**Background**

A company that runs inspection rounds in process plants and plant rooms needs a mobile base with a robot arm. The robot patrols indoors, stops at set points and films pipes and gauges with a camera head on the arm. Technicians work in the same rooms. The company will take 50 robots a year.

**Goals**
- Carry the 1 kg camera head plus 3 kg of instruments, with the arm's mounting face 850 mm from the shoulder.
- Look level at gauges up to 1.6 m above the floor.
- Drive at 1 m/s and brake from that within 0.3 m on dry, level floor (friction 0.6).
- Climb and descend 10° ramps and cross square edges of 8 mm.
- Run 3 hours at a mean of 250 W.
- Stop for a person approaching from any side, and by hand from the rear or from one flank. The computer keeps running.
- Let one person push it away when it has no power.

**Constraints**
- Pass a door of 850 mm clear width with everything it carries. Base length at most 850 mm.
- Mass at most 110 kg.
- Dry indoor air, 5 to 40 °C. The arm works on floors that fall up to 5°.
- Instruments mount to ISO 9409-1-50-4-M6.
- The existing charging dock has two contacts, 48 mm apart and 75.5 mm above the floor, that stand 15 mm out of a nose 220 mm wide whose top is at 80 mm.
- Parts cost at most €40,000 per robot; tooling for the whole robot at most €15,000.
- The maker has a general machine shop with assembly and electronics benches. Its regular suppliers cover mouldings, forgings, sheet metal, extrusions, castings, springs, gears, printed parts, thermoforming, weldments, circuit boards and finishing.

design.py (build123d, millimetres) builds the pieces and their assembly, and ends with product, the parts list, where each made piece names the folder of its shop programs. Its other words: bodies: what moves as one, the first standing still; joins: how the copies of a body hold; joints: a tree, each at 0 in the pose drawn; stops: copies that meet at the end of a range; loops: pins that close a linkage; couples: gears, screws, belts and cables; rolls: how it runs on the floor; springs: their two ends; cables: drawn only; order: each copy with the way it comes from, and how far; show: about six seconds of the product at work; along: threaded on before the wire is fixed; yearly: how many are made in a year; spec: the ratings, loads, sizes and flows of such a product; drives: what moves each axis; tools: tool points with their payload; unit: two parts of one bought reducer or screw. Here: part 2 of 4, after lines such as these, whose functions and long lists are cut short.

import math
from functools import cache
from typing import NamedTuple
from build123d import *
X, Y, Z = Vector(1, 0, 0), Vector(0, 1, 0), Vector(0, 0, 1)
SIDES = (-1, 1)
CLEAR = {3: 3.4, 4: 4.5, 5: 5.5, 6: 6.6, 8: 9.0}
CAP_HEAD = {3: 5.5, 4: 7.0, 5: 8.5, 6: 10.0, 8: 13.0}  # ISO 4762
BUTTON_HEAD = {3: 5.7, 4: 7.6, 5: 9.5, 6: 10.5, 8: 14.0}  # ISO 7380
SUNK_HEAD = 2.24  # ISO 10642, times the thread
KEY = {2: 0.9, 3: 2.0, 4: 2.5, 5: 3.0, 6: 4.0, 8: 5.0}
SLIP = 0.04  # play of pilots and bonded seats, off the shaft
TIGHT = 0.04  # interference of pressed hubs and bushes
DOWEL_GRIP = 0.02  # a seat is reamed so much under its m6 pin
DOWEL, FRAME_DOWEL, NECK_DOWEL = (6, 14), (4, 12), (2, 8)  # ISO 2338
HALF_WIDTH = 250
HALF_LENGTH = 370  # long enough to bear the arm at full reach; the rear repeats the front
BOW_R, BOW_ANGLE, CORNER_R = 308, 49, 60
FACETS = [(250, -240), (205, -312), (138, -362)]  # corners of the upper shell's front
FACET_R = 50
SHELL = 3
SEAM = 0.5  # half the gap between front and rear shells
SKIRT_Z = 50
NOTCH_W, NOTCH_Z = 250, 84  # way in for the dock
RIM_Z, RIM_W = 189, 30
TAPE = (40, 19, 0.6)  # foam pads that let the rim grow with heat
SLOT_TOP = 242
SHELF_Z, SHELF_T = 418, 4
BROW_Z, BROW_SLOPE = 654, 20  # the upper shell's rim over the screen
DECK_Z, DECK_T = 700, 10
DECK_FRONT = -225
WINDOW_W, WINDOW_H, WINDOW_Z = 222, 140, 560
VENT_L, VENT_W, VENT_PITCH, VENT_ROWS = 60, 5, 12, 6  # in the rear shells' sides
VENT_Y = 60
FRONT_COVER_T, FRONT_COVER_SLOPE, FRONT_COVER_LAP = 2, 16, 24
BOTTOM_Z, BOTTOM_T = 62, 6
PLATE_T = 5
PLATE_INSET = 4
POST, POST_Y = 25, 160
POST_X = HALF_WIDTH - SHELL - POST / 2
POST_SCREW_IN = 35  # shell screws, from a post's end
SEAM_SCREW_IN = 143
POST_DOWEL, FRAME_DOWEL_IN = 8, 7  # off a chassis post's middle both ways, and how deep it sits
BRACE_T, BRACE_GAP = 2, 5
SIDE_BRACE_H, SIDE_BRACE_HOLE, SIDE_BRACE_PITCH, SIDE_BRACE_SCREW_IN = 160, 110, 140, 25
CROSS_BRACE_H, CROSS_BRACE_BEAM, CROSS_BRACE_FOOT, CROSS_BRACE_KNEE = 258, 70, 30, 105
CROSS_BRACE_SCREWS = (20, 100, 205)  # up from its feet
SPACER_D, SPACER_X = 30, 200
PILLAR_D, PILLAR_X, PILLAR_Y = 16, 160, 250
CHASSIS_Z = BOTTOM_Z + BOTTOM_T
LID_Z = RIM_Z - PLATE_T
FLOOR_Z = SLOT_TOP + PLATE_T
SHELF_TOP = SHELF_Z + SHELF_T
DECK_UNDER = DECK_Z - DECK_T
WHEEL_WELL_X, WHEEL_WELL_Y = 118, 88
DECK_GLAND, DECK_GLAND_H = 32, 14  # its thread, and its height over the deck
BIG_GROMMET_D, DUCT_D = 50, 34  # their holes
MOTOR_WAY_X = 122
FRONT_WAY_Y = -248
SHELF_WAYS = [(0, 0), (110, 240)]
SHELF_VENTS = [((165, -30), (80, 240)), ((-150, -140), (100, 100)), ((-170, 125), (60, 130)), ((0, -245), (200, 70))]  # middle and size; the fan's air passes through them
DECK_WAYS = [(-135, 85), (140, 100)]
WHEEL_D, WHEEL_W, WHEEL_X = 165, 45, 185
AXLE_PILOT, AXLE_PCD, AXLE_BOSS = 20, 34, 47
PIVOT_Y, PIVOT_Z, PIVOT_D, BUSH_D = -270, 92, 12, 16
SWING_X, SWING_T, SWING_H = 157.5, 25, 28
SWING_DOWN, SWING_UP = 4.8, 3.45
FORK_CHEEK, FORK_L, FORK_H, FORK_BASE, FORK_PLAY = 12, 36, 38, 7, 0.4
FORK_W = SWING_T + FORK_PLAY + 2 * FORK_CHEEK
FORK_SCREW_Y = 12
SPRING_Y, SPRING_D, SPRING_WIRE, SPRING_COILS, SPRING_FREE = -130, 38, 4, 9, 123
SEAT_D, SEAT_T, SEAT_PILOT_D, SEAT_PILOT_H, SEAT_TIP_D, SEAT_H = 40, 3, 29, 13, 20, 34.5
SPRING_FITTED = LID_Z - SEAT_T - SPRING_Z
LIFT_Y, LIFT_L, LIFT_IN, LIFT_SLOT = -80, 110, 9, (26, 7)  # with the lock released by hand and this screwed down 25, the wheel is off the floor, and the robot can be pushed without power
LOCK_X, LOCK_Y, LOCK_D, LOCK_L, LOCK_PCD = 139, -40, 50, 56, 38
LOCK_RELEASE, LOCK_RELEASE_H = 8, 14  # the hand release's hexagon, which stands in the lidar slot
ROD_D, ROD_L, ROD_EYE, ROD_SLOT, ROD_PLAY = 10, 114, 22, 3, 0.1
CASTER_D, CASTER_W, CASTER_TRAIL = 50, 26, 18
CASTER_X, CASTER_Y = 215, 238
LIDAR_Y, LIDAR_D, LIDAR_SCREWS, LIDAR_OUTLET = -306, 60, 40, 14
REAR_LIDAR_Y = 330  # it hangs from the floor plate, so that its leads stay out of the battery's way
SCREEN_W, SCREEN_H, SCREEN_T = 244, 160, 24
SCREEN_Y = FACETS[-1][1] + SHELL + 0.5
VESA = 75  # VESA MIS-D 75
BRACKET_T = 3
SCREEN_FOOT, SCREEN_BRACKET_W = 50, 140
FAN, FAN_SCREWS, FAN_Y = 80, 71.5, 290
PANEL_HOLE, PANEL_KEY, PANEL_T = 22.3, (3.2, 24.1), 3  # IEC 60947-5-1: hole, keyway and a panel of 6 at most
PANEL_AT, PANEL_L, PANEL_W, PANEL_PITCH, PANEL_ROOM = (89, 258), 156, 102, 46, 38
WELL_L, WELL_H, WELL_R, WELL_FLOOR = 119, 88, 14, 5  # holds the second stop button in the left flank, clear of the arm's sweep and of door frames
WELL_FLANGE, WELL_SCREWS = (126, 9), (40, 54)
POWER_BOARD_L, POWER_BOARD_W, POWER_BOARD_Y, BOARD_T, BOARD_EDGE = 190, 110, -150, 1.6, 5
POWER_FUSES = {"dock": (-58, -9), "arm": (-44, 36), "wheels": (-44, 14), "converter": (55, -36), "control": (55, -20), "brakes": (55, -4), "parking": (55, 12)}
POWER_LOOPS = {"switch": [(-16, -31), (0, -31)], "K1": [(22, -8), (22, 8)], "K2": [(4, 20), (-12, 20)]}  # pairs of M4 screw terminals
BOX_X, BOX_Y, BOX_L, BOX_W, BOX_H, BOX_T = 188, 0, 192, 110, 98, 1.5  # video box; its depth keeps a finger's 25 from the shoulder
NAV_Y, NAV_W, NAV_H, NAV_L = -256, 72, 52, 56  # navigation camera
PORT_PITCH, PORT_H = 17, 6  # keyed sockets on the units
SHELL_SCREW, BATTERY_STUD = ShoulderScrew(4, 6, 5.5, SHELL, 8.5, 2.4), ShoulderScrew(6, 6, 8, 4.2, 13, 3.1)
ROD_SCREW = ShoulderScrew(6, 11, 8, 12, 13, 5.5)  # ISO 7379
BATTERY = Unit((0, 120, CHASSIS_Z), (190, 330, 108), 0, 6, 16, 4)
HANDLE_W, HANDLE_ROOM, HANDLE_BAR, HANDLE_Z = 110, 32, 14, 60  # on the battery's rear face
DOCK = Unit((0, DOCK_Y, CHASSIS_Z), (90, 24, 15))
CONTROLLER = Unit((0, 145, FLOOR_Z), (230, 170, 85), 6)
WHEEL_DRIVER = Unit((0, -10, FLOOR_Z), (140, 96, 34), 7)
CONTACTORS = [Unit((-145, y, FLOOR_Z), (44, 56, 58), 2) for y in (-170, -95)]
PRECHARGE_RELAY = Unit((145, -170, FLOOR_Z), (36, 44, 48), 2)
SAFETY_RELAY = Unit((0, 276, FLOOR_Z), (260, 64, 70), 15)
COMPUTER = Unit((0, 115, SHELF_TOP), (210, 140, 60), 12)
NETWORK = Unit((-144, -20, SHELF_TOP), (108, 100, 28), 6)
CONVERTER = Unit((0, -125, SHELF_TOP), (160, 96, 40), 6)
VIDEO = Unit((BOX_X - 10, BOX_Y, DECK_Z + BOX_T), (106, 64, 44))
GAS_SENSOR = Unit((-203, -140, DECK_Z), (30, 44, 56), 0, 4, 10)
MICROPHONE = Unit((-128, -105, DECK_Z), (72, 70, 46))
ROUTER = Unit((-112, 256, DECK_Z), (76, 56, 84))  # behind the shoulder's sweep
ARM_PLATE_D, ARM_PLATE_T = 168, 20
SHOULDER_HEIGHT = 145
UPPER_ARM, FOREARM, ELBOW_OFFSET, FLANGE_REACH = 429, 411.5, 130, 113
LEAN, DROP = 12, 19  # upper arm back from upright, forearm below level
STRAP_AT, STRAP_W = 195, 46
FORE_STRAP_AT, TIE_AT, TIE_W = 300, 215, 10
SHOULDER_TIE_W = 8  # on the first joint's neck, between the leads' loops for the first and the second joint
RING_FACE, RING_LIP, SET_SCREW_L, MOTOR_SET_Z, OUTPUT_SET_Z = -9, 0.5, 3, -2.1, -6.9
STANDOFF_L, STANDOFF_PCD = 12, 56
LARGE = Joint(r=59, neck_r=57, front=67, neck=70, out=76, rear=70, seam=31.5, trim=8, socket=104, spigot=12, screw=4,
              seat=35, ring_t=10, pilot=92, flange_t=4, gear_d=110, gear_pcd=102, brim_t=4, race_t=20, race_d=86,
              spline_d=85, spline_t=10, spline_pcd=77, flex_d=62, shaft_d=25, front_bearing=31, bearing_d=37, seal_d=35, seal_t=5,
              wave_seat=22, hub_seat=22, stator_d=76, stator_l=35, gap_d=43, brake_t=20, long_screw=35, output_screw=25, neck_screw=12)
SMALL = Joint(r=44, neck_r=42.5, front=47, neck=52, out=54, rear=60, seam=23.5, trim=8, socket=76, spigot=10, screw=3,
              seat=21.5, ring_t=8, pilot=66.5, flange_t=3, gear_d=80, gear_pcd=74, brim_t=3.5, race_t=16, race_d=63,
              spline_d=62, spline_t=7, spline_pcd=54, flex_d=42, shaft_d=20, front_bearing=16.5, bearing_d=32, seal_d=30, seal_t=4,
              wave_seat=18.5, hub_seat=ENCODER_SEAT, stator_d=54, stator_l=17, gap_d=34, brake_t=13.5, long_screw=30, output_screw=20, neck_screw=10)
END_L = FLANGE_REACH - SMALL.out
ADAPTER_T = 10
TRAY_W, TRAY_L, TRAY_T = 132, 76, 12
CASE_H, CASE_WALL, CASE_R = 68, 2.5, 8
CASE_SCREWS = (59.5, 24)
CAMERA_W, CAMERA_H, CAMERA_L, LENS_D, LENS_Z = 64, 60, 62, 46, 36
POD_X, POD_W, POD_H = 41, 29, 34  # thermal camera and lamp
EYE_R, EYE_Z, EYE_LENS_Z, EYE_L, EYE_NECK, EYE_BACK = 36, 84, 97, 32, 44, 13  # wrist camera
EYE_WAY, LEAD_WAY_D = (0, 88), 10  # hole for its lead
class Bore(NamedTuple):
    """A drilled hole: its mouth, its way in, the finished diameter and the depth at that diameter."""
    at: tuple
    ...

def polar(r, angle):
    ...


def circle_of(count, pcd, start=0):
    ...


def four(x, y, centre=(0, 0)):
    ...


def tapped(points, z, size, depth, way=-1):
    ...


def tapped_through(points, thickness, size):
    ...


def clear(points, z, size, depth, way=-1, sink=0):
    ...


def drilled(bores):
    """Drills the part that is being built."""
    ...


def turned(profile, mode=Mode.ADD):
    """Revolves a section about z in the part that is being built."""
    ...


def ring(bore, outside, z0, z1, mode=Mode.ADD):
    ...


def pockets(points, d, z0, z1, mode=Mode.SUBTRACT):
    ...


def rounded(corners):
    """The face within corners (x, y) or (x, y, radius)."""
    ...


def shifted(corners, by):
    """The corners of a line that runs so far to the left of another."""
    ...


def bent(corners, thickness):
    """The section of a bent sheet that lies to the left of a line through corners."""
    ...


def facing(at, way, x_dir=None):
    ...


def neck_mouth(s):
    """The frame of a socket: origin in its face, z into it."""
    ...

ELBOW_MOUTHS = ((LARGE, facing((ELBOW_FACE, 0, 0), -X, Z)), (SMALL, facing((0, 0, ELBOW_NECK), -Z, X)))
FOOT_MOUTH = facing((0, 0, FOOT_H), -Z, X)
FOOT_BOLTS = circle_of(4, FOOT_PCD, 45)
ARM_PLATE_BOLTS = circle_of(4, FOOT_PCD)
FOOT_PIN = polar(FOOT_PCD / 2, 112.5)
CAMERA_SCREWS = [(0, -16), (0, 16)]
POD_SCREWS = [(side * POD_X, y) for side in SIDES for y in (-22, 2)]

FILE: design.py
def make_head_case():
    """Open below and in front of the camera; z = 0 on the tray."""
    with BuildPart() as case:
        with BuildSketch():
            RectangleRounded(TRAY_W, TRAY_L - 2, CASE_R)
        extrude(amount=CASE_H)
        fillet(case.edges().group_by(Axis.Z)[-1], 5)
        with BuildSketch():
            RectangleRounded(TRAY_W - 2 * CASE_WALL, TRAY_L - 2 - 2 * CASE_WALL, CASE_R - CASE_WALL)
        extrude(amount=CASE_H - CASE_WALL - 1, mode=Mode.SUBTRACT)
        pockets(four(*CASE_SCREWS), 10, 0, 12, Mode.ADD)
        pockets(four(*CASE_SCREWS), 4, 0, 7)
        with Locations((0, -TRAY_L / 2, 0)):
            Box(CAMERA_W + 2, 12, 2 * (CAMERA_H + 1), mode=Mode.SUBTRACT)
        with Locations((0, TRAY_L / 2, 0)):  # relief for the flange screws
            Box(52, 14, 38, mode=Mode.SUBTRACT)
    return case.part


def lens(at, d, length):
    """A lens barrel that looks toward -y, on the part that is being built."""
    with Locations(facing(at, -Y)):
        Cylinder(d / 2, length, align=(Align.CENTER, Align.CENTER, Align.MIN))
    with Locations(facing(Vector(at) - Y * length, -Y)):
        Cone(d / 6, d / 2 - 2, 3, align=(Align.CENTER, Align.CENTER, Align.MAX), mode=Mode.SUBTRACT)


def make_head_camera():
    with BuildPart() as camera:
        with Locations((0, -4, CAMERA_H / 2)):
            Box(CAMERA_W, CAMERA_L, CAMERA_H)
        fillet(camera.edges().filter_by(Axis.Y), 3)
        lens((0, -4 - CAMERA_L / 2, LENS_Z), LENS_D, 7)
        pockets(CAMERA_SCREWS, 4, 0, 7)
    return camera.part


@cache
def make_pod(lens_d):
    """Hangs under the tray."""
    with BuildPart() as pod:
        with Locations((0, -11, -POD_H / 2)):
            Box(POD_W, 42, POD_H)
        fillet(pod.edges().filter_by(Axis.Y), 4)
        lens((0, -32, -POD_H / 2), lens_d, 5)
        pockets([(0, y) for _, y in POD_SCREWS[:2]], 4, -7, 0)
    return pod.part


# ======================================================================== Base: outlines

BOW_APEX = HALF_LENGTH + BOW_R * (1 / math.cos(math.radians(BOW_ANGLE)) - 1)
BOW_CORNER = BOW_APEX - HALF_WIDTH * math.tan(math.radians(BOW_ANGLE))
BOW = [(-HALF_WIDTH, -SEAM), (-HALF_WIDTH, -BOW_CORNER, CORNER_R), (0, -BOW_APEX, BOW_R), (HALF_WIDTH, -BOW_CORNER, CORNER_R), (HALF_WIDTH, -SEAM)]
FACE = [(-HALF_WIDTH, -SEAM), *[(-x, y, FACET_R) for x, y in FACETS], *[(x, y, FACET_R) for x, y in FACETS[::-1]], (HALF_WIDTH, -SEAM)]


def plan(inset, front=BOW):
    """The body seen from above, so far inside its skin."""
    return rounded([*shifted(front, inset)[1:-1], *[(-x, -y, r) for x, y, r in shifted(BOW, inset)[1:-1]]])


def ears(unit):
    (x, y, _), (length, width, _) = unit.at, unit.size
    reach = length / 2 + unit.ear / 2
    return four(reach, width / 2 - 10, (x, y)) if width > 60 else [(x + side * reach, y) for side in SIDES]


def unit_bores(thickness, *units):
    return [bore for unit in units for bore in tapped_through(ears(unit), thickness, unit.screw)]


def windows(*units):
    """Openings that lighten a plate, each closed by the unit that stands on it."""
    with BuildSketch() as openings:
        for unit in units:
            with Locations(unit.at[:2]):
                RectangleRounded(unit.size[0] - 20, unit.size[1] - 20, 10)
    return openings.sketch


def plate(outline, thickness, holes, bores):
    """Extrudes a plate in the part that is being built; holes are (diameter, centres)."""
    with BuildSketch() as blank:
        add(outline)
        for d, centres in holes:
            with Locations(*centres):
                Circle(d / 2, mode=Mode.SUBTRACT)
    extrude(blank.sketch, thickness)
    if bores:
        drilled(bores)


# ======================================================================== Base: frame

POSTS, SPACERS, PILLARS = four(POST_X, POST_Y), four(SPACER_X, POST_Y), four(PILLAR_X, PILLAR_Y)
CASTERS = four(CASTER_X, CASTER_Y)
FORK_SCREWS, FORK_DOWELS = four((FORK_W - FORK_CHEEK) / 2, FORK_SCREW_Y), [(side * (FORK_W - FORK_CHEEK) / 2, 0) for side in SIDES]
FORK_FEET, FORK_PINS = ([(side * SWING_X + x, PIVOT_Y + y) for side in SIDES for x, y in points] for points in (FORK_SCREWS, FORK_DOWELS))
POST_PINS = [(x - math.copysign(POST_DOWEL, x), y + math.copysign(POST_DOWEL, x)) for x, y in POSTS]
SPRINGS = [(side * SWING_X, SPRING_Y) for side in SIDES]
CHASSIS_WAYS = [(-MOTOR_WAY_X, 0), (MOTOR_WAY_X, 0), (0, FRONT_WAY_Y)]
LIDAR_FEET, REAR_LIDAR_FEET = (four(LIDAR_SCREWS / 2, LIDAR_SCREWS / 2 - 8, (0, y)) for y in (LIDAR_Y, REAR_LIDAR_Y))
RODS, RELEASES = ([(side * x, LOCK_Y) for side in SIDES] for x in (LOCK_X, LOCK_X + LOCK_PCD / 2))
LOCK_SCREWS = circle_of(4, LOCK_PCD, 45)
LOCK_FEET = [(x + u, y + v) for x, y in RODS for u, v in LOCK_SCREWS]
POWER_FEET = [(k * (POWER_BOARD_L / 2 - BOARD_EDGE), side * (POWER_BOARD_W / 2 - BOARD_EDGE)) for k in (-1, 0, 1) for side in SIDES]
# One dowel of each fork locates it; the other, with room for the pitch's error, only clocks it
BOTTOM_BORES = [*unit_bores(BOTTOM_T, BATTERY, DOCK), *[Bore((x, y, BOTTOM_T), (0, 0, -1), FRAME_DOWEL[0], BOTTOM_T + 1, reamed=True) for x, y in FORK_PINS[::2]],
                *[Bore((x, y, BOTTOM_T), (0, 0, -1), FRAME_DOWEL[0] + room, BOTTOM_T + 1) for room, pins in ((0.2, FORK_PINS[1::2]), (0.5, POST_PINS)) for x, y in pins]]


def make_bottom_plate():
    with BuildSketch() as outline:
        add(plan(PLATE_INSET))
        with Locations(*[(side * HALF_WIDTH, 0) for side in SIDES]):
            RectangleRounded(2 * (HALF_WIDTH - WHEEL_WELL_X), 2 * WHEEL_WELL_Y, 4, mode=Mode.SUBTRACT)
    with BuildPart() as bottom:
        plate(outline.sketch, BOTTOM_T, [(CLEAR[8], POSTS), (10.5, CASTERS), (CLEAR[5] + 0.5, FORK_FEET)], BOTTOM_BORES)
    return bottom.part


LID_BORES = tapped_through(SPRINGS, PLATE_T, 5) + clear(LIDAR_FEET + LOCK_FEET, PLATE_T, 4, PLATE_T + 1)


def make_chassis_lid():
    with BuildSketch() as outline:
        add(plan(PLATE_INSET))
        with Locations(*[(side * SWING_X, LIFT_Y) for side in SIDES]):
            SlotOverall(*LIFT_SLOT, rotation=90, mode=Mode.SUBTRACT)
    holes = [(CLEAR[8], POSTS + SPACERS), (DUCT_D, CHASSIS_WAYS), (LIDAR_OUTLET + 2, [(0, LIDAR_Y)]), (ROD_D + 3, RODS), (LOCK_RELEASE + 3, RELEASES)]
    with BuildPart() as lid:
        plate(outline.sketch, PLATE_T, holes, LID_BORES)
    return lid.part


@cache
def make_duct():
    """Shields the leads that cross the lidar slot, and is shut in between its two plates."""
    bore, spigot, body = DUCT_D - 4.6, DUCT_D - 0.6, DUCT_D + 2
    with BuildPart() as duct:
        turned([(bore, LID_Z - 1, 0.7), (spigot, LID_Z - 1, 0.7), (spigot, RIM_Z), (body, RIM_Z), (body, SLOT_TOP - 0.3), (spigot, SLOT_TOP - 0.3),
                (spigot, FLOOR_Z + 1, 0.7), (bore, FLOOR_Z + 1, 0.7)])
    return duct.part


FLOOR_UNITS, SHELF_UNITS = [CONTROLLER, WHEEL_DRIVER, *CONTACTORS, PRECHARGE_RELAY, SAFETY_RELAY], [COMPUTER, NETWORK, CONVERTER]
FLOOR_BORES = [*unit_bores(PLATE_T, *FLOOR_UNITS), *tapped_through([(x, y + POWER_BOARD_Y) for x, y in POWER_FEET], PLATE_T, 3), *clear(REAR_LIDAR_FEET, PLATE_T, 4, PLATE_T + 1)]


def make_floor_plate():
    with BuildSketch() as outline:
        add(plan(PLATE_INSET))
        add(windows(CONTROLLER, WHEEL_DRIVER, SAFETY_RELAY), mode=Mode.SUBTRACT)
    with BuildPart() as floor:
        plate(outline.sketch, PLATE_T, [(CLEAR[8], POSTS + SPACERS), (CLEAR[5] + 0.5, PILLARS), (DUCT_D, CHASSIS_WAYS), (LIDAR_OUTLET + 2, [(0, REAR_LIDAR_Y)])], FLOOR_BORES)
    return floor.part


SCREEN_BACK = SCREEN_Y + SCREEN_T
SCREEN_FEET = [(x, SCREEN_BACK + SCREEN_FOOT - 14) for x in (-55, 55)]
FAN_FEET = four(FAN_SCREWS / 2, FAN_SCREWS / 2, (0, FAN_Y))
SHELF_BORES = unit_bores(SHELF_T, *SHELF_UNITS) + tapped_through(SCREEN_FEET + FAN_FEET, SHELF_T, 4)


def make_shelf():
    """Its edge shows as the ledge between the lower and the upper shell."""
    with BuildSketch() as outline:
        add(plan(0))
        add(plan(0, FACE))
        with Locations(*four(HALF_WIDTH, POST_Y)):  # round the posts
            RectangleRounded(2 * (POST + SHELL + 1), POST + 2, 1, mode=Mode.SUBTRACT)
        add(windows(*SHELF_UNITS), mode=Mode.SUBTRACT)
        for middle, size in SHELF_VENTS:
            with Locations(middle):
                RectangleRounded(*size, 20, mode=Mode.SUBTRACT)
    with BuildPart() as shelf:
        plate(outline.sketch, SHELF_T, [(CLEAR[5] + 0.5, PILLARS), (BIG_GROMMET_D, SHELF_WAYS), (FAN - 4, [(0, FAN_Y)])], SHELF_BORES)
    return shelf.part


COVER_SCREWS = [(x, DECK_FRONT + FRONT_COVER_LAP - 9) for x in (-160, -70, 70, 160)]
BOX_FEET = four(45, BOX_W / 2 - 14, (BOX_X - 20, BOX_Y))
PANEL_SCREWS = four(PANEL_L / 2 - 7, PANEL_W / 2 - 7, PANEL_AT)
# Rear row: stop, main switch, wheel release. Front row: arm release, joint selector, reset.
SWITCHES = [(PANEL_AT[0] + k * PANEL_PITCH, PANEL_AT[1] + row * PANEL_PITCH / 2) for row in (1, -1) for k in (1, 0, -1)]
DECK_BORES = [*unit_bores(DECK_T, GAS_SENSOR, MICROPHONE, ROUTER), *tapped_through(COVER_SCREWS + BOX_FEET + PANEL_SCREWS, DECK_T, 4),
              *tapped_through(ears(VIDEO), DECK_T, 4), *clear(POSTS, DECK_T, 8, DECK_T + 1, sink=SUNK_HEAD * 8 + 0.4)]


def make_deck():
    with BuildSketch() as outline:
        add(plan(SHELL + 0.5, FACE))
        split(bisect_by=Plane.XZ.offset(-DECK_FRONT), keep=Keep.BOTTOM)
        with Locations(PANEL_AT):  # under the switch panel
            RectangleRounded(2 * PANEL_PITCH + PANEL_ROOM, PANEL_PITCH + PANEL_ROOM, PANEL_ROOM / 2, mode=Mode.SUBTRACT)
    holes = [(CLEAR[8] + 1, ARM_PLATE_BOLTS), (BIG_GROMMET_D, [(0, 0)]), (DECK_GLAND + 0.5, DECK_WAYS)]
    with BuildPart() as deck:
        plate(outline.sketch, DECK_T, holes, DECK_BORES)
    return deck.part


def keyed_hole():
    """For a 22 mm switch."""
    with BuildSketch() as hole:
        Circle(PANEL_HOLE / 2)
        Rectangle(PANEL_KEY[0], PANEL_KEY[1] - PANEL_HOLE / 2, align=(Align.CENTER, Align.MIN))
    return hole.sketch


def make_switch_panel():
    with BuildSketch() as outline:
        with Locations(PANEL_AT):
            RectangleRounded(PANEL_L, PANEL_W, 6)
        add([Pos(at) * keyed_hole() for at in SWITCHES], mode=Mode.SUBTRACT)
    with BuildPart() as sheet:
        plate(outline.sketch, PANEL_T, [(CLEAR[4] + 0.5, PANEL_SCREWS)], [])
    return sheet.part


ARM_PLATE_BORES = [*tapped_through(FOOT_BOLTS + ARM_PLATE_BOLTS, ARM_PLATE_T, 8), Bore((*FOOT_PIN, ARM_PLATE_T), (0, 0, -1), DOWEL[0] - DOWEL_GRIP, 9, reamed=True)]


def make_arm_plate():
    with BuildSketch() as outline:
        Circle(ARM_PLATE_D / 2)
    with BuildPart() as seat:
        plate(outline.sketch, ARM_PLATE_T, [(BIG_GROMMET_D + 20, [(0, 0)])], ARM_PLATE_BORES)
    return seat.part


CHASSIS_POST, BODY_POST = LID_Z - CHASSIS_Z, DECK_UNDER - FLOOR_Z
POST_SCREWS = {CHASSIS_POST: [POST_SCREW_IN, CHASSIS_POST - POST_SCREW_IN],
               BODY_POST: [POST_SCREW_IN, SEAM_SCREW_IN, BODY_POST - SEAM_SCREW_IN, BODY_POST - POST_SCREW_IN]}


def end_bores(length, size, depth):
    return tapped([(0, 0)], 0, size, depth, 1) + tapped([(0, 0)], length, size, depth)


def frame_dowel_seats(points):
    return [Bore((x, y, 0), (0, 0, 1), FRAME_DOWEL[0] - DOWEL_GRIP, FRAME_DOWEL_IN + 1, reamed=True) for x, y in points]


# Braces are drawn flat, with y up; their heights count from the body posts' feet
SIDE_BRACE_Z = [BRACE_GAP + SIDE_BRACE_H / 2, BODY_POST - BRACE_GAP - SIDE_BRACE_H / 2]
CROSS_BRACE_Z = BODY_POST - BRACE_GAP - CROSS_BRACE_H
SIDE_BRACE_HOLES = four(POST_Y, SIDE_BRACE_H / 2 - SIDE_BRACE_SCREW_IN)
WELL_Y, WELL_Z = -SEAM - WELL_L / 2, FLOOR_Z + SIDE_BRACE_Z[1]
WELL_HOLES = [at for side in SIDES for at in four(*WELL_SCREWS, (side * SIDE_BRACE_PITCH / 2, 0))]  # a brace takes the stop well either way round
WELL_INSERTS = four(*WELL_SCREWS, (SIDE_BRACE_PITCH / 2 + WELL_Y, 0))
CROSS_BRACE_HOLES = [(side * POST_X, z) for side in SIDES for z in CROSS_BRACE_SCREWS]


def post_bores(length):
    bores = end_bores(length, 8, 18) + [Bore((POST / 2, 0, z), (-1, 0, 0), 4, 9, True) for z in POST_SCREWS[length]]
    if length == CHASSIS_POST:
        return bores + frame_dowel_seats([(-POST_DOWEL, POST_DOWEL)])
    return [*bores, *[Bore((-POST / 2, 0, middle + z), (1, 0, 0), 4, 8, True) for middle in SIDE_BRACE_Z for _, z in SIDE_BRACE_HOLES[:2]],
            *[Bore((0, side * POST / 2, CROSS_BRACE_Z + z), (0, -side, 0), 4, 8, True) for side in SIDES for z in CROSS_BRACE_SCREWS]]  # either face takes a cross brace


@cache
def make_post(length):
    with BuildPart() as post:
        Box(POST, POST, length, align=(Align.CENTER, Align.CENTER, Align.MIN))
        drilled(post_bores(length))
    return post.part


@cache
def make_side_brace():
    """Takes the arm's thrust and twist as shear between two body posts."""
    with BuildSketch() as outline:
        RectangleRounded(2 * POST_Y + POST - BRACE_GAP, SIDE_BRACE_H, 4)
    with BuildPart() as brace:
        plate(outline.sketch, BRACE_T, [(SIDE_BRACE_HOLE, [(side * SIDE_BRACE_PITCH / 2, 0) for side in SIDES]), (CLEAR[4] + 0.5, SIDE_BRACE_HOLES), (CLEAR[3] + 0.5, WELL_HOLES)], [])
    return brace.part


def well_outline(room=0):
    """x to the robot's front, y up; its square end lies at the shells' seam."""
    x, y, r = WELL_L / 2 + room, WELL_H / 2 + room, WELL_R + room
    return rounded([(-x, -y), (x, -y, r), (x, y, r), (-x, y)])


def make_stop_well():
    """Stands on a side brace, and ends flush with the shell."""
    with BuildPart() as well:
        with BuildSketch():
            RectangleRounded(WELL_L, WELL_FLANGE[0], 5)
        extrude(amount=WELL_FLANGE[1])
        extrude(well_outline(), POST + SHELL)
        with BuildSketch(Plane.XY.offset(WELL_FLOOR)):
            RectangleRounded(WELL_L - 2 * SHELL, WELL_H - 2 * SHELL, WELL_R - SHELL)
        extrude(amount=POST + SHELL, mode=Mode.SUBTRACT)
        extrude(keyed_hole(), WELL_FLOOR, mode=Mode.SUBTRACT)
        pockets(WELL_INSERTS, 4, 0, 7)
    return well.part


@cache
def make_cross_brace():
    """A portal under the deck, against sway to the sides."""
    edge = POST_X + (POST - BRACE_GAP) / 2
    half = [(edge - CROSS_BRACE_KNEE, CROSS_BRACE_H - CROSS_BRACE_BEAM, 40), (edge - CROSS_BRACE_FOOT, 0, 4), (edge, 0, 4), (edge, CROSS_BRACE_H, 4)]
    with BuildPart() as brace:
        plate(rounded([*half, *[(-x, y, r) for x, y, r in half[::-1]]]), BRACE_T, [(CLEAR[4] + 0.5, CROSS_BRACE_HOLES)], [])
    return brace.part


SPACER = (SPACER_D, SLOT_TOP - RIM_Z, 8, 18)
PILLAR = (PILLAR_D, SHELF_Z - FLOOR_Z, 5, 11)


@cache
def make_spacer(d, length, screw, depth):
    with BuildPart() as spacer:
        ring(0, d, 0, length)
        drilled(end_bores(length, screw, depth))
    return spacer.part


# ======================================================================== Base: running gear

AXLE = (-PIVOT_Y, WHEEL_D / 2 - PIVOT_Z)
AXLE_SCREWS = [(AXLE[0] + x, AXLE[1] + y) for x, y in circle_of(4, AXLE_PCD, 45)]
# At full droop the arm's underside rests on the edge of the wheel well
SWING_UNDER = Vector(-PIVOT_Y - WHEEL_WELL_Y, CHASSIS_Z - PIVOT_Z).rotate(Axis.Z, SWING_DOWN).Y
SWING_END, SWING_LOW = AXLE[0] + AXLE_BOSS / 2, AXLE[1] - AXLE_BOSS / 2
SWING_OUTLINE = [(-SWING_H / 2, SWING_H / 2, 13), (-SWING_H / 2, -SWING_H / 2, 13), (30, -SWING_H / 2, 20), (55, SWING_UNDER, 20), (AXLE[0] - 55, SWING_UNDER, 20),
                 (AXLE[0] - 20, SWING_LOW, 20), (SWING_END, SWING_LOW, 20), (SWING_END, SWING_H / 2, 20)]
SWING_BORES = [Bore((SPRING_Y - PIVOT_Y, SWING_H / 2, SWING_T / 2), (0, -1, 0), 5, 11, True),
               Bore((LIFT_Y - PIVOT_Y, SWING_UNDER, SWING_T / 2), (0, 1, 0), CLEAR[6], 10), Bore((LIFT_Y - PIVOT_Y, SWING_H / 2, SWING_T / 2), (0, -1, 0), 6, 16, True),
               *tapped_through([(LOCK_Y - PIVOT_Y, 0)], SWING_T, ROD_SCREW.size)]


@cache
def make_swing_arm():
    """x back from the pivot, y up; both sides take the same arm."""
    with BuildPart() as arm:
        extrude(rounded(SWING_OUTLINE), SWING_T)
        pockets([(0, 0)], BUSH_D, 0, SWING_T)
        pockets([AXLE], AXLE_PILOT, 0, SWING_T)
        pockets(AXLE_SCREWS, CLEAR[5], 0, SWING_T)
        drilled(SWING_BORES)
    return arm.part


FORK_BORES = [*tapped(FORK_SCREWS, 0, 5, 11.5, 1), *frame_dowel_seats(FORK_DOWELS),
              Bore((FORK_W / 2, 0, PIVOT_Z - CHASSIS_Z), (-1, 0, 0), PIVOT_D, FORK_W + 2, sink=PIVOT_D + 1, reamed=True)]


@cache
def make_pivot_fork():
    with BuildPart() as fork:
        Box(FORK_W, FORK_L, FORK_H, align=(Align.CENTER, Align.CENTER, Align.MIN))
        with Locations((0, 0, FORK_BASE)):
            Box(SWING_T + FORK_PLAY, FORK_L, FORK_H, align=(Align.CENTER, Align.CENTER, Align.MIN), mode=Mode.SUBTRACT)
        drilled(FORK_BORES)
    return fork.part


CLIP_GROOVE, CLIP_T = 9, 1.1  # DIN 6799
CLIP_Z = -FORK_W - 0.3
PIN_HEAD = 18
PIN_PROFILE = [(0, 3), (PIN_HEAD, 3, 0.5), (PIN_HEAD, 0, 0.3), (PIVOT_D - SLIP, 0), (PIVOT_D - SLIP, CLIP_Z - 4, 0.8), (0, CLIP_Z - 4)]


@cache
def make_pivot_pin():
    with BuildPart() as pin:
        turned(PIN_PROFILE)
        ring(CLIP_GROOVE, PIVOT_D, CLIP_Z - CLIP_T - 0.1, CLIP_Z, Mode.SUBTRACT)
    return pin.part


@cache
def make_clip():
    with BuildPart() as clip:
        ring(CLIP_GROOVE, 18.5, 0, CLIP_T)
        with Locations((10, 0, 0)):
            Box(20, CLIP_GROOVE - 1.4, 3 * CLIP_T, mode=Mode.SUBTRACT)
    return clip.part


@cache
def make_bush():
    with BuildPart() as bush:
        turned([(PIVOT_D, 0, 0.3), (BUSH_D + TIGHT, 0, 0.5), (BUSH_D + TIGHT, SWING_T, 0.5), (PIVOT_D, SWING_T, 0.3)])
    return bush.part


SEAT_BORE, SEAT_SCREW_Z = 10, 10
SEAT_PROFILE = [(CLEAR[5], 0), (SEAT_D, 0, 0.3), (SEAT_D, SEAT_T, 0.3), (SEAT_PILOT_D, SEAT_T), (SEAT_PILOT_D, SEAT_PILOT_H), (SEAT_TIP_D, SEAT_H),
                (SEAT_BORE, SEAT_H), (SEAT_BORE, SEAT_SCREW_Z), (CLEAR[5], SEAT_SCREW_Z)]


@cache
def make_spring_seat():
    """Pilots the spring's end coils. Two seats meet as the bump stop, and taper so that the other coils stay clear of them as the arm swings."""
    with BuildPart() as seat:
        turned(SEAT_PROFILE)
    return seat.part


@cache
def make_spring():
    with BuildPart() as spring:
        ring(SPRING_D - 2 * SPRING_WIRE, SPRING_D, 0, SPRING_FITTED)
    return spring.part


@cache
def make_lock():
    """Hangs under the lid. Its springs clamp the rod until its coil is fed."""
    with BuildPart() as lock:
        turned([(ROD_D + ROD_PLAY, -LOCK_L, 0.5), (LOCK_D, -LOCK_L, 1), (LOCK_D, 0, 0.5), (ROD_D + ROD_PLAY, 0, 0.5)])
        pockets(LOCK_SCREWS, 4, -8, 0)
        with BuildSketch():
            with Locations((LOCK_PCD / 2, 0)):
                RegularPolygon(LOCK_RELEASE / 2, 6, major_radius=False)
        extrude(amount=LOCK_RELEASE_H)
    return lock.part


@cache
def make_lock_rod():
    """The slot in its eye takes up the swing arm's arc."""
    with BuildPart() as rod:
        turned([(0, 0), (ROD_D, 0), (ROD_D, ROD_L, 1), (0, ROD_L)])
        with BuildSketch(Plane.YZ):
            SlotCenterToCenter(ROD_SLOT, ROD_EYE)
        extrude(amount=ROD_D / 2, both=True)
        with BuildSketch(Plane.YZ):
            SlotCenterToCenter(ROD_SLOT, ROD_SCREW.shoulder + ROD_PLAY)
        extrude(amount=ROD_D, both=True, mode=Mode.SUBTRACT)
    return rod.part


HUB = WHEEL_X - SWING_X - SWING_T / 2  # from the swing arm to the wheel


@cache
def make_hub_stator():
    """z outward from the swing arm's outer face."""
    with BuildPart() as stator:
        turned([(7, -8), (AXLE_PILOT - SLIP, -8, 0.8), (AXLE_PILOT - SLIP, 0), (46, 0), (46, 11), (20, 11), (20, HUB + 6), (104, HUB + 6), (104, HUB + WHEEL_W - 8),
                (20, HUB + WHEEL_W - 8), (20, HUB + WHEEL_W - 3), (0, HUB + WHEEL_W - 3), (0, 6), (7, 6)])
        pockets(circle_of(4, AXLE_PCD, 45), 5, 0, 11)
    return stator.part


@cache
def make_hub_rotor():
    with BuildPart() as rotor:
        turned([(20.1, HUB), (128, HUB), (128, HUB + WHEEL_W), (0, HUB + WHEEL_W), (0, HUB + WHEEL_W - 2.5), (20.1, HUB + WHEEL_W - 2.5), (20.1, HUB + WHEEL_W - 7.5),
                (105, HUB + WHEEL_W - 7.5), (105, HUB + 5.5), (20.1, HUB + 5.5)])
    return rotor.part


@cache
def make_tyre():
    with BuildPart() as tyre:
        ring(128, WHEEL_D, HUB, HUB + WHEEL_W)
        fillet(tyre.edges().filter_by(GeomType.CIRCLE).group_by(SortBy.RADIUS)[-1], 9)
    return tyre.part


CASTER_RACE = BOTTOM_Z - 5


@cache
def make_caster_stem():
    with BuildPart() as stem:
        turned([(0, CASTER_RACE - 5), (22, CASTER_RACE - 5), (22, CASTER_RACE - 3.1), (12, CASTER_RACE - 3.1), (12, CASTER_RACE), (34, CASTER_RACE, 1), (34, BOTTOM_Z), (10, BOTTOM_Z),
                (10, BOTTOM_Z + 20, 0.8), (0, BOTTOM_Z + 20)])
    return stem.part


@cache
def make_caster_fork():
    """The wheel trails toward -y."""
    top, cheek = CASTER_RACE - 0.1, CASTER_W / 2 + 1
    with BuildPart() as fork:
        with BuildSketch(Plane.YZ.offset(cheek)):
            add(rounded([(-16, top), (-CASTER_TRAIL - 9, CASTER_D / 2 - 7, 6), (-CASTER_TRAIL + 7, CASTER_D / 2 - 7, 6), (16, top - 10, 6), (16, top)]))
        extrude(amount=2.5)
        mirror(about=Plane.YZ)
        with Locations((0, 0, top - 1.45)):
            Box(2 * cheek + 2, 30, 2.9)
        ring(0, 12.1, top - 3, top, Mode.SUBTRACT)
        with Locations(facing((0, -CASTER_TRAIL, CASTER_D / 2), X)):
            Cylinder(4, 2 * cheek + 9)
    return fork.part


@cache
def make_caster_wheel():
    with BuildPart() as wheel:
        ring(8.1, CASTER_D, -CASTER_W / 2, CASTER_W / 2)
        fillet(wheel.edges().filter_by(GeomType.CIRCLE).group_by(SortBy.RADIUS)[-1], 5)
    return wheel.part


# ======================================================================== Base: shells

def shell(line, z0, z1, screws):
    """A half shell with the holes for its side screws, in the part that is being built."""
    extrude(Pos(Z=z0) * bent(line, SHELL), z1 - z0)
    with Locations(*[facing((side * HALF_WIDTH, -POST_Y, z), X) for side in SIDES for z in screws]):
        Cylinder(SHELL_SCREW.shoulder / 2 + 0.3, 4 * SHELL, mode=Mode.SUBTRACT)


def vents(z):
    with BuildSketch(Plane.YZ) as slots:
        with Locations((-VENT_Y, z)), GridLocations(1, VENT_PITCH, 1, VENT_ROWS):
            SlotOverall(VENT_L, VENT_W)
    extrude(slots.sketch, 2 * HALF_WIDTH, both=True, mode=Mode.SUBTRACT)


SKIRT_SCREWS = [CHASSIS_Z + z for z in POST_SCREWS[CHASSIS_POST]]
LOWER_SCREWS = [FLOOR_Z + z for z in POST_SCREWS[BODY_POST][:2]]
UPPER_SCREWS = [FLOOR_Z + z for z in POST_SCREWS[BODY_POST][2:]]
SHELL_GAP = 0.6
RIM_UNDER = RIM_Z + TAPE[2]


def make_front_skirt():
    centre, half = BOW_R - HALF_LENGTH, math.degrees(math.asin(NOTCH_W / 2 / BOW_R))
    with BuildPart() as skirt:
        shell(BOW, SKIRT_Z, RIM_UNDER - SHELL_GAP, SKIRT_SCREWS)
        with BuildSketch(Plane.XY.offset(SKIRT_Z)):
            with Locations((0, centre)):
                Polygon((0, 0), polar(2 * BOW_R, -90 - half), polar(2 * BOW_R, -90 + half), align=None)
        extrude(amount=NOTCH_Z - SKIRT_Z, mode=Mode.SUBTRACT)
    return skirt.part


def make_rear_skirt():
    with BuildPart() as skirt:
        shell(BOW, SKIRT_Z, RIM_UNDER - SHELL_GAP, SKIRT_SCREWS)
    return skirt.part


@cache
def make_skirt_rim():
    with BuildPart() as rim:
        plate(bent(BOW, RIM_W), SHELL, [(17, [(side * POST_X, -POST_Y) for side in SIDES])], [])
    return rim.part


@cache
def make_tape():
    with BuildPart() as tape:
        Box(*TAPE, align=(Align.CENTER, Align.CENTER, Align.MIN))
    return tape.part


def make_lower_front_shell():
    with BuildPart() as cover:
        shell(BOW, SLOT_TOP, SHELF_Z - SHELL_GAP, LOWER_SCREWS)
    return cover.part


def make_lower_rear_shell():
    with BuildPart() as cover:
        shell(BOW, SLOT_TOP, SHELF_Z - SHELL_GAP, LOWER_SCREWS)
        vents(sum(LOWER_SCREWS) / 2)
    return cover.part

def brow():
    """All that lies over the rim where it falls from the deck to the screen, square to the sheet."""
    stations = []
    for before, corner, after in zip(FACE, FACE[1:], FACE[2:]):
        here = Vector(*corner[:2])
        ways = [(Vector(*other[:2]) - here).normalized() for other in (before, after)]
        for side, way in zip(SIDES, ways):
            at = here + way * (FACET_R / math.tan(math.radians(ways[0].get_angle(ways[1]) / 2)))
            across, z = Z.cross(way) * (side * 3 * SHELL), min(DECK_Z + 1, BROW_Z + (at.Y - FACETS[-1][1]) * math.tan(math.radians(BROW_SLOPE)))
            stations.append(Wire.make_polygon([at - across + Z * z, at + across + Z * z, at + across + Z * (DECK_Z + 9), at - across + Z * (DECK_Z + 9)]))
    return Solid.make_loft(stations, ruled=True)


def make_upper_front_shell():
    with BuildPart() as cover:
        shell(FACE, SHELF_TOP + SHELL_GAP, DECK_Z, UPPER_SCREWS)
        add(brow(), mode=Mode.SUBTRACT)
        with BuildSketch(Plane.XZ.offset(-FACETS[-1][1])):
            with Locations((0, WINDOW_Z)):
                RectangleRounded(WINDOW_W, WINDOW_H, 3)
        extrude(amount=-SHELL, mode=Mode.SUBTRACT)
        extrude(facing((-HALF_WIDTH, WELL_Y, WELL_Z), -X, -Y) * well_outline(SEAM), 2 * SHELL, both=True, mode=Mode.SUBTRACT)
    return cover.part


def make_upper_rear_shell():
    with BuildPart() as cover:
        shell(BOW, SHELF_TOP + SHELL_GAP, DECK_Z, UPPER_SCREWS)
        vents(sum(UPPER_SCREWS) / 2)
    return cover.part


# Bent brackets are drawn with their bends along z. The front cover's x runs to the robot's front, its y down.
COVER_KNEE, COVER_INSET = -DECK_FRONT + 1, SHELL + 3.4  # leaves the sharp corners 1 mm within the rounded shell
COVER_SLOPE_L = (-FACETS[-1][1] - COVER_INSET - COVER_KNEE) / math.cos(math.radians(FRONT_COVER_SLOPE))
COVER_LINE = [(-DECK_FRONT - FRONT_COVER_LAP, 0), (COVER_KNEE, 0, 2 * FRONT_COVER_T), tuple(Vector(COVER_KNEE, 0) + Vector(*polar(COVER_SLOPE_L, FRONT_COVER_SLOPE)))[:2]]
COVER_SLOPE = Plane((COVER_KNEE, 0, 0), x_dir=(*polar(1, FRONT_COVER_SLOPE), 0), z_dir=(*polar(1, FRONT_COVER_SLOPE - 90), 0))
NAV_SEAT = (-NAV_Y - COVER_KNEE) + 12  # down the slope
NAV_FEET = [(NAV_SEAT, side * 20) for side in SIDES]


def make_front_cover():
    stretch = math.cos(math.radians(FRONT_COVER_SLOPE))
    edge = [((-y - COVER_KNEE) / stretch, x) for x, y, _ in shifted(FACE, COVER_INSET)[1:-1]]
    with BuildPart() as cover:
        extrude(bent(COVER_LINE, FRONT_COVER_T), abs(edge[0][1]), both=True)
        with BuildSketch(COVER_SLOPE):
            for half in (edge[:3], edge[:2:-1]):
                Polygon(*half, (2 * COVER_SLOPE_L, half[-1][1]), (2 * COVER_SLOPE_L, half[0][1]), align=None)
            with Locations(*NAV_FEET):
                Circle(CLEAR[4] / 2)
        extrude(amount=2 * FRONT_COVER_T, both=True, mode=Mode.SUBTRACT)
        with Locations(*[facing((-y, 0, x), Y) for x, y in COVER_SCREWS]):
            Cylinder(CLEAR[4] / 2, 3 * FRONT_COVER_T, mode=Mode.SUBTRACT)
    return cover.part


SCREEN_LINE = [(0, WINDOW_Z + VESA / 2 + 15 - SHELF_TOP), (0, 0, 2 * BRACKET_T), (SCREEN_FOOT, 0)]
VESA_SCREWS = four(VESA / 2, VESA / 2)


def make_screen_bracket():
    with BuildPart() as bracket:
        extrude(bent(SCREEN_LINE, BRACKET_T), SCREEN_BRACKET_W / 2, both=True)
        with Locations(*[facing((0, WINDOW_Z - SHELF_TOP + v, u), X) for u, v in VESA_SCREWS], *[facing((y - SCREEN_BACK, 0, x), Y) for x, y in SCREEN_FEET]):
            Cylinder(2.5, 3 * BRACKET_T, mode=Mode.SUBTRACT)
    return bracket.part


NAV_HALF = NAV_W / 2 + BRACKET_T
NAV_PIVOT = 50  # over the front cover
NAV_LINE = [(-NAV_HALF, NAV_PIVOT + 14), (-NAV_HALF, 0, 2 * BRACKET_T), (NAV_HALF, 0, 2 * BRACKET_T), (NAV_HALF, NAV_PIVOT + 14)]


def make_camera_stand():
    with BuildPart() as stand:
        extrude(bent(NAV_LINE, BRACKET_T), 15, both=True)
        with Locations(facing((0, NAV_PIVOT, 0), X)):
            Cylinder(CLEAR[4] / 2, 3 * NAV_HALF, mode=Mode.SUBTRACT)
        with Locations(*[facing((x, 0, 0), Y) for _, x in NAV_FEET]):
            Cylinder(CLEAR[4] / 2, 3 * BRACKET_T, mode=Mode.SUBTRACT)
    return stand.part


# The video box: a tray whose end walls stand up, under a hood that comes down in front and behind
TRAY_HALF, TRAY_DEPTH, TRAY_H, TRAY_LIP = BOX_L / 2, BOX_W / 2 - 2 * BOX_T, BOX_H - BOX_T, 20
BOX_LINE = [(TRAY_LIP - TRAY_HALF, TRAY_H), (-TRAY_HALF, TRAY_H, 2 * BOX_T), (-TRAY_HALF, 0, 2 * BOX_T), (TRAY_HALF, 0, 2 * BOX_T), (TRAY_HALF, TRAY_H, 2 * BOX_T), (TRAY_HALF - TRAY_LIP, TRAY_H)]
HOOD_LINE = [(BOX_W / 2, 1), (BOX_W / 2, BOX_H, 2 * BOX_T), (-BOX_W / 2, BOX_H, 2 * BOX_T), (-BOX_W / 2, 1)]
HOOD_SCREWS = four(TRAY_HALF - 12, BOX_W / 2 - 25)
GLANDS = [(-26, 58), (0, 58), (26, 58), (-26, 25)]  # along the end wall, and up it
CLINCH_HOLE, GLAND_HOLE = 5.4, 12.3
BOX_SOCKET = (36, 74)  # along the hood's front, and up it


def make_box_tray():
    with BuildPart() as tray:
        extrude(bent(BOX_LINE, BOX_T), TRAY_DEPTH, both=True)
        with Locations(*[facing((x - BOX_X, 0, BOX_Y - y), Y) for x, y in BOX_FEET + ears(VIDEO)]):
            Cylinder(2.5, 3 * BOX_T, mode=Mode.SUBTRACT)
        with Locations(*[facing((x, TRAY_H, y), Y) for x, y in HOOD_SCREWS]):
            Cylinder(CLINCH_HOLE / 2, 3 * BOX_T, mode=Mode.SUBTRACT)
        with Locations(*[facing((TRAY_HALF, z, -y), X) for y, z in GLANDS]):
            Cylinder(GLAND_HOLE / 2, 3 * BOX_T, mode=Mode.SUBTRACT)
    return tray.part


def make_box_hood():
    with BuildPart() as hood:
        extrude(bent(HOOD_LINE, BOX_T), TRAY_HALF, both=True)
        with Locations(*[facing((y, BOX_H, x), Y) for x, y in HOOD_SCREWS]):
            Cylinder(2.6, 3 * BOX_T, mode=Mode.SUBTRACT)
        with Locations(facing((-BOX_W / 2, BOX_SOCKET[1], BOX_SOCKET[0]), X)):
            Cylinder(GLAND_HOLE / 2, 3 * BOX_T, mode=Mode.SUBTRACT)
        with BuildSketch(Plane.YZ.offset(BOX_W / 2)):  # vents behind
            with Locations((BOX_H / 2, 0)), GridLocations(1, VENT_PITCH, 1, 2 * VENT_ROWS):
                SlotOverall(VENT_L - 10, VENT_W - 1)
        extrude(amount=-BOX_T, mode=Mode.SUBTRACT)
    return hood.part


# ======================================================================== Base: bought units

def port(unit, k):
    """The floor of a socket, in a row along the front of the unit's top."""
    return Vector(unit.at) + Vector((k - (unit.ports - 1) / 2) * PORT_PITCH, 10 - unit.size[1] / 2, unit.size[2])


def unit_case(unit, radius=3, fins=False):
    """The case and ears of a bought unit, in the part that is being built."""
    length, width, height = unit.size
    with BuildSketch() as case:
        RectangleRounded(length, width, radius)
    extrude(case.sketch, height)
    with BuildSketch() as flange:
        RectangleRounded(length + 2 * unit.ear, width - 2 * radius, 2)
    extrude(flange.sketch, unit.ear_t)
    pockets([(x - unit.at[0], y - unit.at[1]) for x, y in ears(unit)], CLEAR[unit.screw] + 0.3, 0, unit.ear_t)
    if fins:
        with Locations((0, 8, height)), GridLocations(12, 1, int(length / 12) - 3, 1):
            Box(8, width - 50, 12, mode=Mode.SUBTRACT)
    for k in range(unit.ports):
        with Locations(port(unit, k) - Vector(unit.at)):
            Box(14, 12, 2 * PORT_H)
            Box(10, 8.5, PORT_H, align=(Align.CENTER, Align.CENTER, Align.MIN), mode=Mode.SUBTRACT)


def make_unit(unit, fins=False):
    with BuildPart() as box:
        unit_case(unit, fins=fins)
    return box.part


def make_battery():
    """Slides in from behind, until its slotted front ears lie under two studs."""
    with BuildPart() as battery:
        unit_case(BATTERY)
        with BuildSketch():
            with Locations(*[(x, y - BATTERY.at[1] - 5) for x, y in ears(BATTERY)[::2]]):
                SlotCenterToCenter(10, BATTERY_STUD.shoulder + 0.6, rotation=90)
        extrude(amount=BATTERY.ear_t, mode=Mode.SUBTRACT)
        with BuildSketch(Plane((0, BATTERY.size[1] / 2, HANDLE_Z))):
            RectangleRounded(HANDLE_W + 2 * HANDLE_BAR, 2 * (HANDLE_ROOM + HANDLE_BAR), HANDLE_BAR + 6)
            RectangleRounded(HANDLE_W, 2 * HANDLE_ROOM, 6, mode=Mode.SUBTRACT)
        extrude(amount=HANDLE_BAR)
    return battery.part


def make_gas_sensor():
    with BuildPart() as sensor:
        unit_case(GAS_SENSOR, 5)
        for z in (16, 40):
            lens((0, -GAS_SENSOR.size[1] / 2, z), 18, 6)
    return sensor.part


def make_microphone():
    with BuildPart() as microphone:
        unit_case(MICROPHONE, 6)
        ring(0, 30, MICROPHONE.size[2], MICROPHONE.size[2] + 8)
    return microphone.part


def make_microphone_disc():
    with BuildPart() as disc:
        turned([(0, 0), (70, 0, 2), (70, 15, 3), (0, 15)])
        pockets(circle_of(6, 44), 4, 13, 15)
    return disc.part


CONTACT = (30, 6, 10)
CONTACTS = [(side * 24, 1 - DOCK.size[1] / 2, DOCK.size[2] / 2) for side in SIDES]


@cache
def make_dock_contact():
    with BuildPart() as contact:
        Box(*CONTACT)
    return contact.part


def make_charging_block():
    with BuildPart() as block:
        unit_case(DOCK)
        with Locations(*CONTACTS):
            Box(*CONTACT, mode=Mode.SUBTRACT)
    return block.part


@cache
def make_lidar():
    with BuildPart() as lidar:
        with BuildSketch():
            RectangleRounded(LIDAR_D, LIDAR_D, 6)
        extrude(amount=16)
        turned([(0, 16), (LIDAR_D - 4, 16), (LIDAR_D - 10, 47, 2), (0, 47)])
        ring(0, LIDAR_OUTLET, -PLATE_T - 1, 0)  # its leads leave through its foot
        pockets([(x, y - LIDAR_Y) for x, y in LIDAR_FEET], 4, 0, 8)
    return lidar.part


def make_screen():
    """z back from the glass."""
    with BuildPart() as screen:
        with BuildSketch():
            RectangleRounded(SCREEN_W - 8, SCREEN_H, 4)
        extrude(amount=SCREEN_T)
        pockets(VESA_SCREWS, 4, SCREEN_T - 8, SCREEN_T)
    return screen.part


def make_navigation_camera():
    with BuildPart() as camera:
        Box(NAV_W, NAV_L - 16, NAV_H)
        fillet(camera.edges().filter_by(Axis.Y), 8)
        lens((0, 8 - NAV_L / 2, 0), 42, 16)
        with Locations(*[facing((side * NAV_W / 2, 0, 0), X) for side in SIDES]):
            Cylinder(2, 16, mode=Mode.SUBTRACT)
    return camera.part


def make_fan():
    with BuildPart() as fan:
        with BuildSketch():
            RectangleRounded(FAN, FAN, 4)
            Circle(FAN / 2 - 2, mode=Mode.SUBTRACT)
            Circle(16)
            with PolarLocations(FAN / 4 + 6, 7):
                Rectangle(FAN / 2 - 14, 2, rotation=15)
        extrude(amount=25)
        pockets([(x, y - FAN_Y) for x, y in FAN_FEET], CLEAR[4], 0, 25)
    return fan.part


def panel_switch(*head):
    """The keyed barrel and the head of a 22 mm switch, in the part that is being built."""
    turned([(0, -45), (20, -45), (20, -20), (22, -20), (22, 0), (30, 0), (30, 5), *head])
    Box(3, 12.7, PANEL_T - 0.5, align=(Align.CENTER, Align.MIN, Align.MAX))


@cache
def make_stop_button():
    with BuildPart() as button:
        panel_switch((20, 5), (20, 16), (40, 18), (40, 28, 4), (0, 28))
    return button.part


def make_push_button():
    with BuildPart() as button:
        panel_switch((22, 5), (22, 9, 1), (0, 9))
    return button.part


def make_guarded_button():
    with BuildPart() as button:
        panel_switch((30, 18, 0.5), (25, 18), (25, 5), (22, 5), (22, 9, 1), (0, 9))
    return button.part


def make_rotary_switch(thick, wide, high):
    """With a handle or a key of these sizes."""
    with BuildPart() as switch:
        panel_switch((24, 7), (0, 7))
        with Locations((0, 0, 6 + high / 2)):
            Box(thick, wide, high)
    return switch.part


def make_power_board():
    with BuildPart() as board:
        with BuildSketch():
            Rectangle(POWER_BOARD_L, POWER_BOARD_W)
            with Locations(*POWER_FEET):
                Circle(1.6, mode=Mode.SUBTRACT)
            with Locations(*POWER_FUSES.values()):  # pegs of the fuse holders
                Circle(1.2, mode=Mode.SUBTRACT)
            with Locations(*[at for loop in POWER_LOOPS.values() for at in loop]):  # under the terminals' screws
                Circle(2.15, mode=Mode.SUBTRACT)
        extrude(amount=BOARD_T)
    return board.part


# ======================================================================== Standard parts

def hex_socket(size, top, depth):
    with BuildSketch(Plane.XY.offset(top)) as socket:
        RegularPolygon(KEY[size] / 2, 6, major_radius=False)
    extrude(socket.sketch, -depth, mode=Mode.SUBTRACT)


@cache
def make_cap_screw(size, length):
    with BuildPart() as screw:
        turned([(0, -length), (size, -length, 0.4), (size, 0), (CAP_HEAD[size], 0), (CAP_HEAD[size], size, size / 10), (0, size)])
        hex_socket(size, size, size / 2)
    return screw.part


@cache
def make_button_screw(size, length):
    head, height = BUTTON_HEAD[size], 0.55 * size
    with BuildPart() as screw:
        turned([(0, -length), (size, -length, 0.4), (size, 0), (head, 0), (head, 0.2 * height), (0.8 * head, 0.7 * height), (0.55 * head, height), (0, height)])
        hex_socket(size, height, 0.6 * height)
    return screw.part


@cache
def make_sunk_screw(size, length):
    head = SUNK_HEAD * size
    with BuildPart() as screw:
        turned([(0, -length), (size, -length, 0.4), (size, (size - head) / 2), (head, 0), (0, 0)])
        hex_socket(size, 0, size / 2)
    return screw.part


@cache
def make_shoulder_screw(s):
    """z = 0 under the head."""
    with BuildPart() as screw:
        turned([(0, -s.grip - s.thread), (s.size, -s.grip - s.thread, 0.4), (s.size, -s.grip), (s.shoulder, -s.grip), (s.shoulder, 0), (s.head, 0), (s.head, s.height, 0.6), (0, s.height)])
        hex_socket(s.size, s.height, 0.7 * s.height)
    return screw.part


@cache
def make_tapping_screw():
    with BuildPart() as screw:
        turned([(0, -9.5), (0.6, -9.5), (2.9, -7.2), (2.9, 0), (5.5, 0), (5.5, 2.4, 0.9), (0, 2.4)])
    return screw.part


@cache
def make_nut(size, flats, height):
    with BuildPart() as nut:
        with BuildSketch():
            RegularPolygon(flats / 2, 6, major_radius=False)
            Circle(size / 2, mode=Mode.SUBTRACT)
        extrude(amount=height)
    return nut.part


@cache
def make_lock_nut(size, flats, height, overall):
    with BuildPart() as nut:
        add(make_nut(size, flats, height))
        turned([(size, height), (0.94 * flats, height), (0.8 * flats, overall), (size, overall)])
    return nut.part


@cache
def make_standoff():
    """Male and female, M3; the stud points to -z."""
    with BuildPart() as standoff:
        with BuildSketch():
            RegularPolygon(2.5, 6, major_radius=False)
        extrude(amount=STANDOFF_L)
        ring(0, 3, -6, 0)
        ring(0, 3, STANDOFF_L - 7, STANDOFF_L, Mode.SUBTRACT)
    return standoff.part


@cache
def make_dowel(d, length):
    with BuildPart() as dowel:
        turned([(0, 0), (d, 0, d / 10), (d, length, d / 10), (0, length)])
    return dowel.part


@cache
def make_set_screw():
    with BuildPart() as screw:
        turned([(0, -SET_SCREW_L), (2, -SET_SCREW_L, 0.24), (2, 0), (0, 0)])
        hex_socket(2, 0, 1.2)
    return screw.part


@cache
def make_lift_screw():
    with BuildPart() as screw:
        with BuildSketch():
            RegularPolygon(5, 6, major_radius=False)
        extrude(amount=4)
        turned([(0, -LIFT_L), (6, -LIFT_L, 0.6), (6, 0), (0, 0)])
    return screw.part


@cache
def make_insert():
    with BuildPart() as insert:
        ring(3, 4, -4, 0)
    return insert.part


@cache
def make_clinch_nut():
    with BuildPart() as nut:
        turned([(4, -0.9), (CLINCH_HOLE, -0.9), (CLINCH_HOLE, 0), (7.9, 0), (7.9, 2), (4, 2)])
    return nut.part


@cache
def make_gland():
    with BuildPart() as gland:
        turned([(6, -8), (12, -8), (12, 0), (17, 0), (17, 3.5), (12, 3.5), (12, 5.5), (16.8, 5.5), (16.8, 17), (12, 22), (6, 22)])
    return gland.part


@cache
def make_deck_gland():
    with BuildPart() as gland:
        with BuildSketch():
            RegularPolygon(20, 6, major_radius=False)
            Circle(13, mode=Mode.SUBTRACT)
        extrude(amount=6)
        turned([(26, -DECK_T - 9), (DECK_GLAND, -DECK_T - 9, 0.8), (DECK_GLAND, 0), (38, 0), (38, DECK_GLAND_H, 3), (26, DECK_GLAND_H, 1)])
    return gland.part


def make_box_socket():
    with BuildPart() as socket:
        with BuildSketch():
            RegularPolygon(8.5, 6, major_radius=False)
        extrude(amount=3)
        turned([(0, -10), (12, -10, 0.6), (12, 0), (14, 0), (14, 10, 0.5), (11, 10), (11, 4), (0, 4)])
    return socket.part


@cache
def make_grommet(hole, panel):
    flange, lip = hole + 3, hole + (3 if hole > LEAD_WAY_D else 1.2)
    with BuildPart() as grommet:
        turned([(hole - 4, -1.5), (flange, -1.5, 0.6), (flange, 0), (hole, 0), (hole, panel), (lip, panel), (lip, panel + 1.5, 0.6), (hole - 4, panel + 1.5)])
    return grommet.part


# ======================================================================== Where the pieces stand

FLIP = Rot(180, 0, 0)
TURN = Rot(0, 0, 180)
UP_ARM = Vector(0, *polar(1, 90 - LEAN))
FORWARD = -Vector(0, *polar(1, DROP))
FOOT = Pos(Z=DECK_Z + ARM_PLATE_T)
AT_1 = FOOT.position + Z * SHOULDER_HEIGHT
AT_2 = AT_1 - X * (LARGE.neck + LARGE.out)
AT_3 = AT_2 + UP_ARM * UPPER_ARM
AT_ELBOW = AT_3 + X * ELBOW_OFFSET
AT_4 = AT_ELBOW + FORWARD * FOREARM
AT_5 = AT_4 - X * (SMALL.neck + SMALL.out)
AT_6 = AT_5 + Z * (SMALL.neck + SMALL.out)
SIZE = [LARGE] * 3 + [SMALL] * 3
JOINT = [facing(AT_1, -Z, -X), facing(AT_2, X, UP_ARM), facing(AT_3, X, -UP_ARM), facing(AT_4, -X, -FORWARD), facing(AT_5, Z, X), facing(AT_6, -Y, -Z)]
NECK = [at * neck_mouth(s) for at, s in zip(JOINT, SIZE)]
ELBOW = facing(AT_ELBOW, FORWARD, -X)
END = facing(AT_6 - Y * SMALL.out, -Y, X)
SOCKET = [FOOT * FOOT_MOUTH, NECK[0], ELBOW * ELBOW_MOUTHS[0][1], NECK[4], NECK[5], END]
OUTPUT = [at * Pos(Z=-s.out) for at, s in zip(SOCKET, SIZE)]
CONES = [NECK[1], NECK[2], ELBOW * ELBOW_MOUTHS[1][1], NECK[3]]
UPPER_TUBE = facing((AT_2 + AT_3) / 2, UP_ARM, X)
FORE_TUBE = facing((CONES[2].position + CONES[3].position) / 2, FORWARD, X)
UPPER_STRAP = facing(AT_2 + UP_ARM * STRAP_AT, UP_ARM, X)
SHOULDER_TIE = facing(AT_1 - X * (LARGE.neck - SHOULDER_TIE_W / 2), X, Y)
FORE_STRAP, FORE_TIE = (facing(AT_ELBOW + FORWARD * along, FORWARD, X) for along in (FORE_STRAP_AT, TIE_AT))
ADAPTER = END * Pos(Z=END_L)
EYE_FACE = END * Pos(Z=EYE_BACK + EYE_L)
TRAY = Pos(ADAPTER.position - Y * (ADAPTER_T + TRAY_L / 2) - Z * (TRAY_T / 2))
TRAY_TOP = TRAY * Pos(Z=TRAY_T)
BACKS = [at * Pos(Z=s.back) for at, s in zip(JOINT, SIZE)]
BOARDS = [at * Pos(Z=s.board) for at, s in zip(JOINT, SIZE)]

SWINGS = [facing((side * SWING_X - SWING_T / 2, PIVOT_Y, PIVOT_Z), X, Y) for side in SIDES]
HUBS = [facing((side * (SWING_X + SWING_T / 2), 0, WHEEL_D / 2), X * side, Y) for side in SIDES]
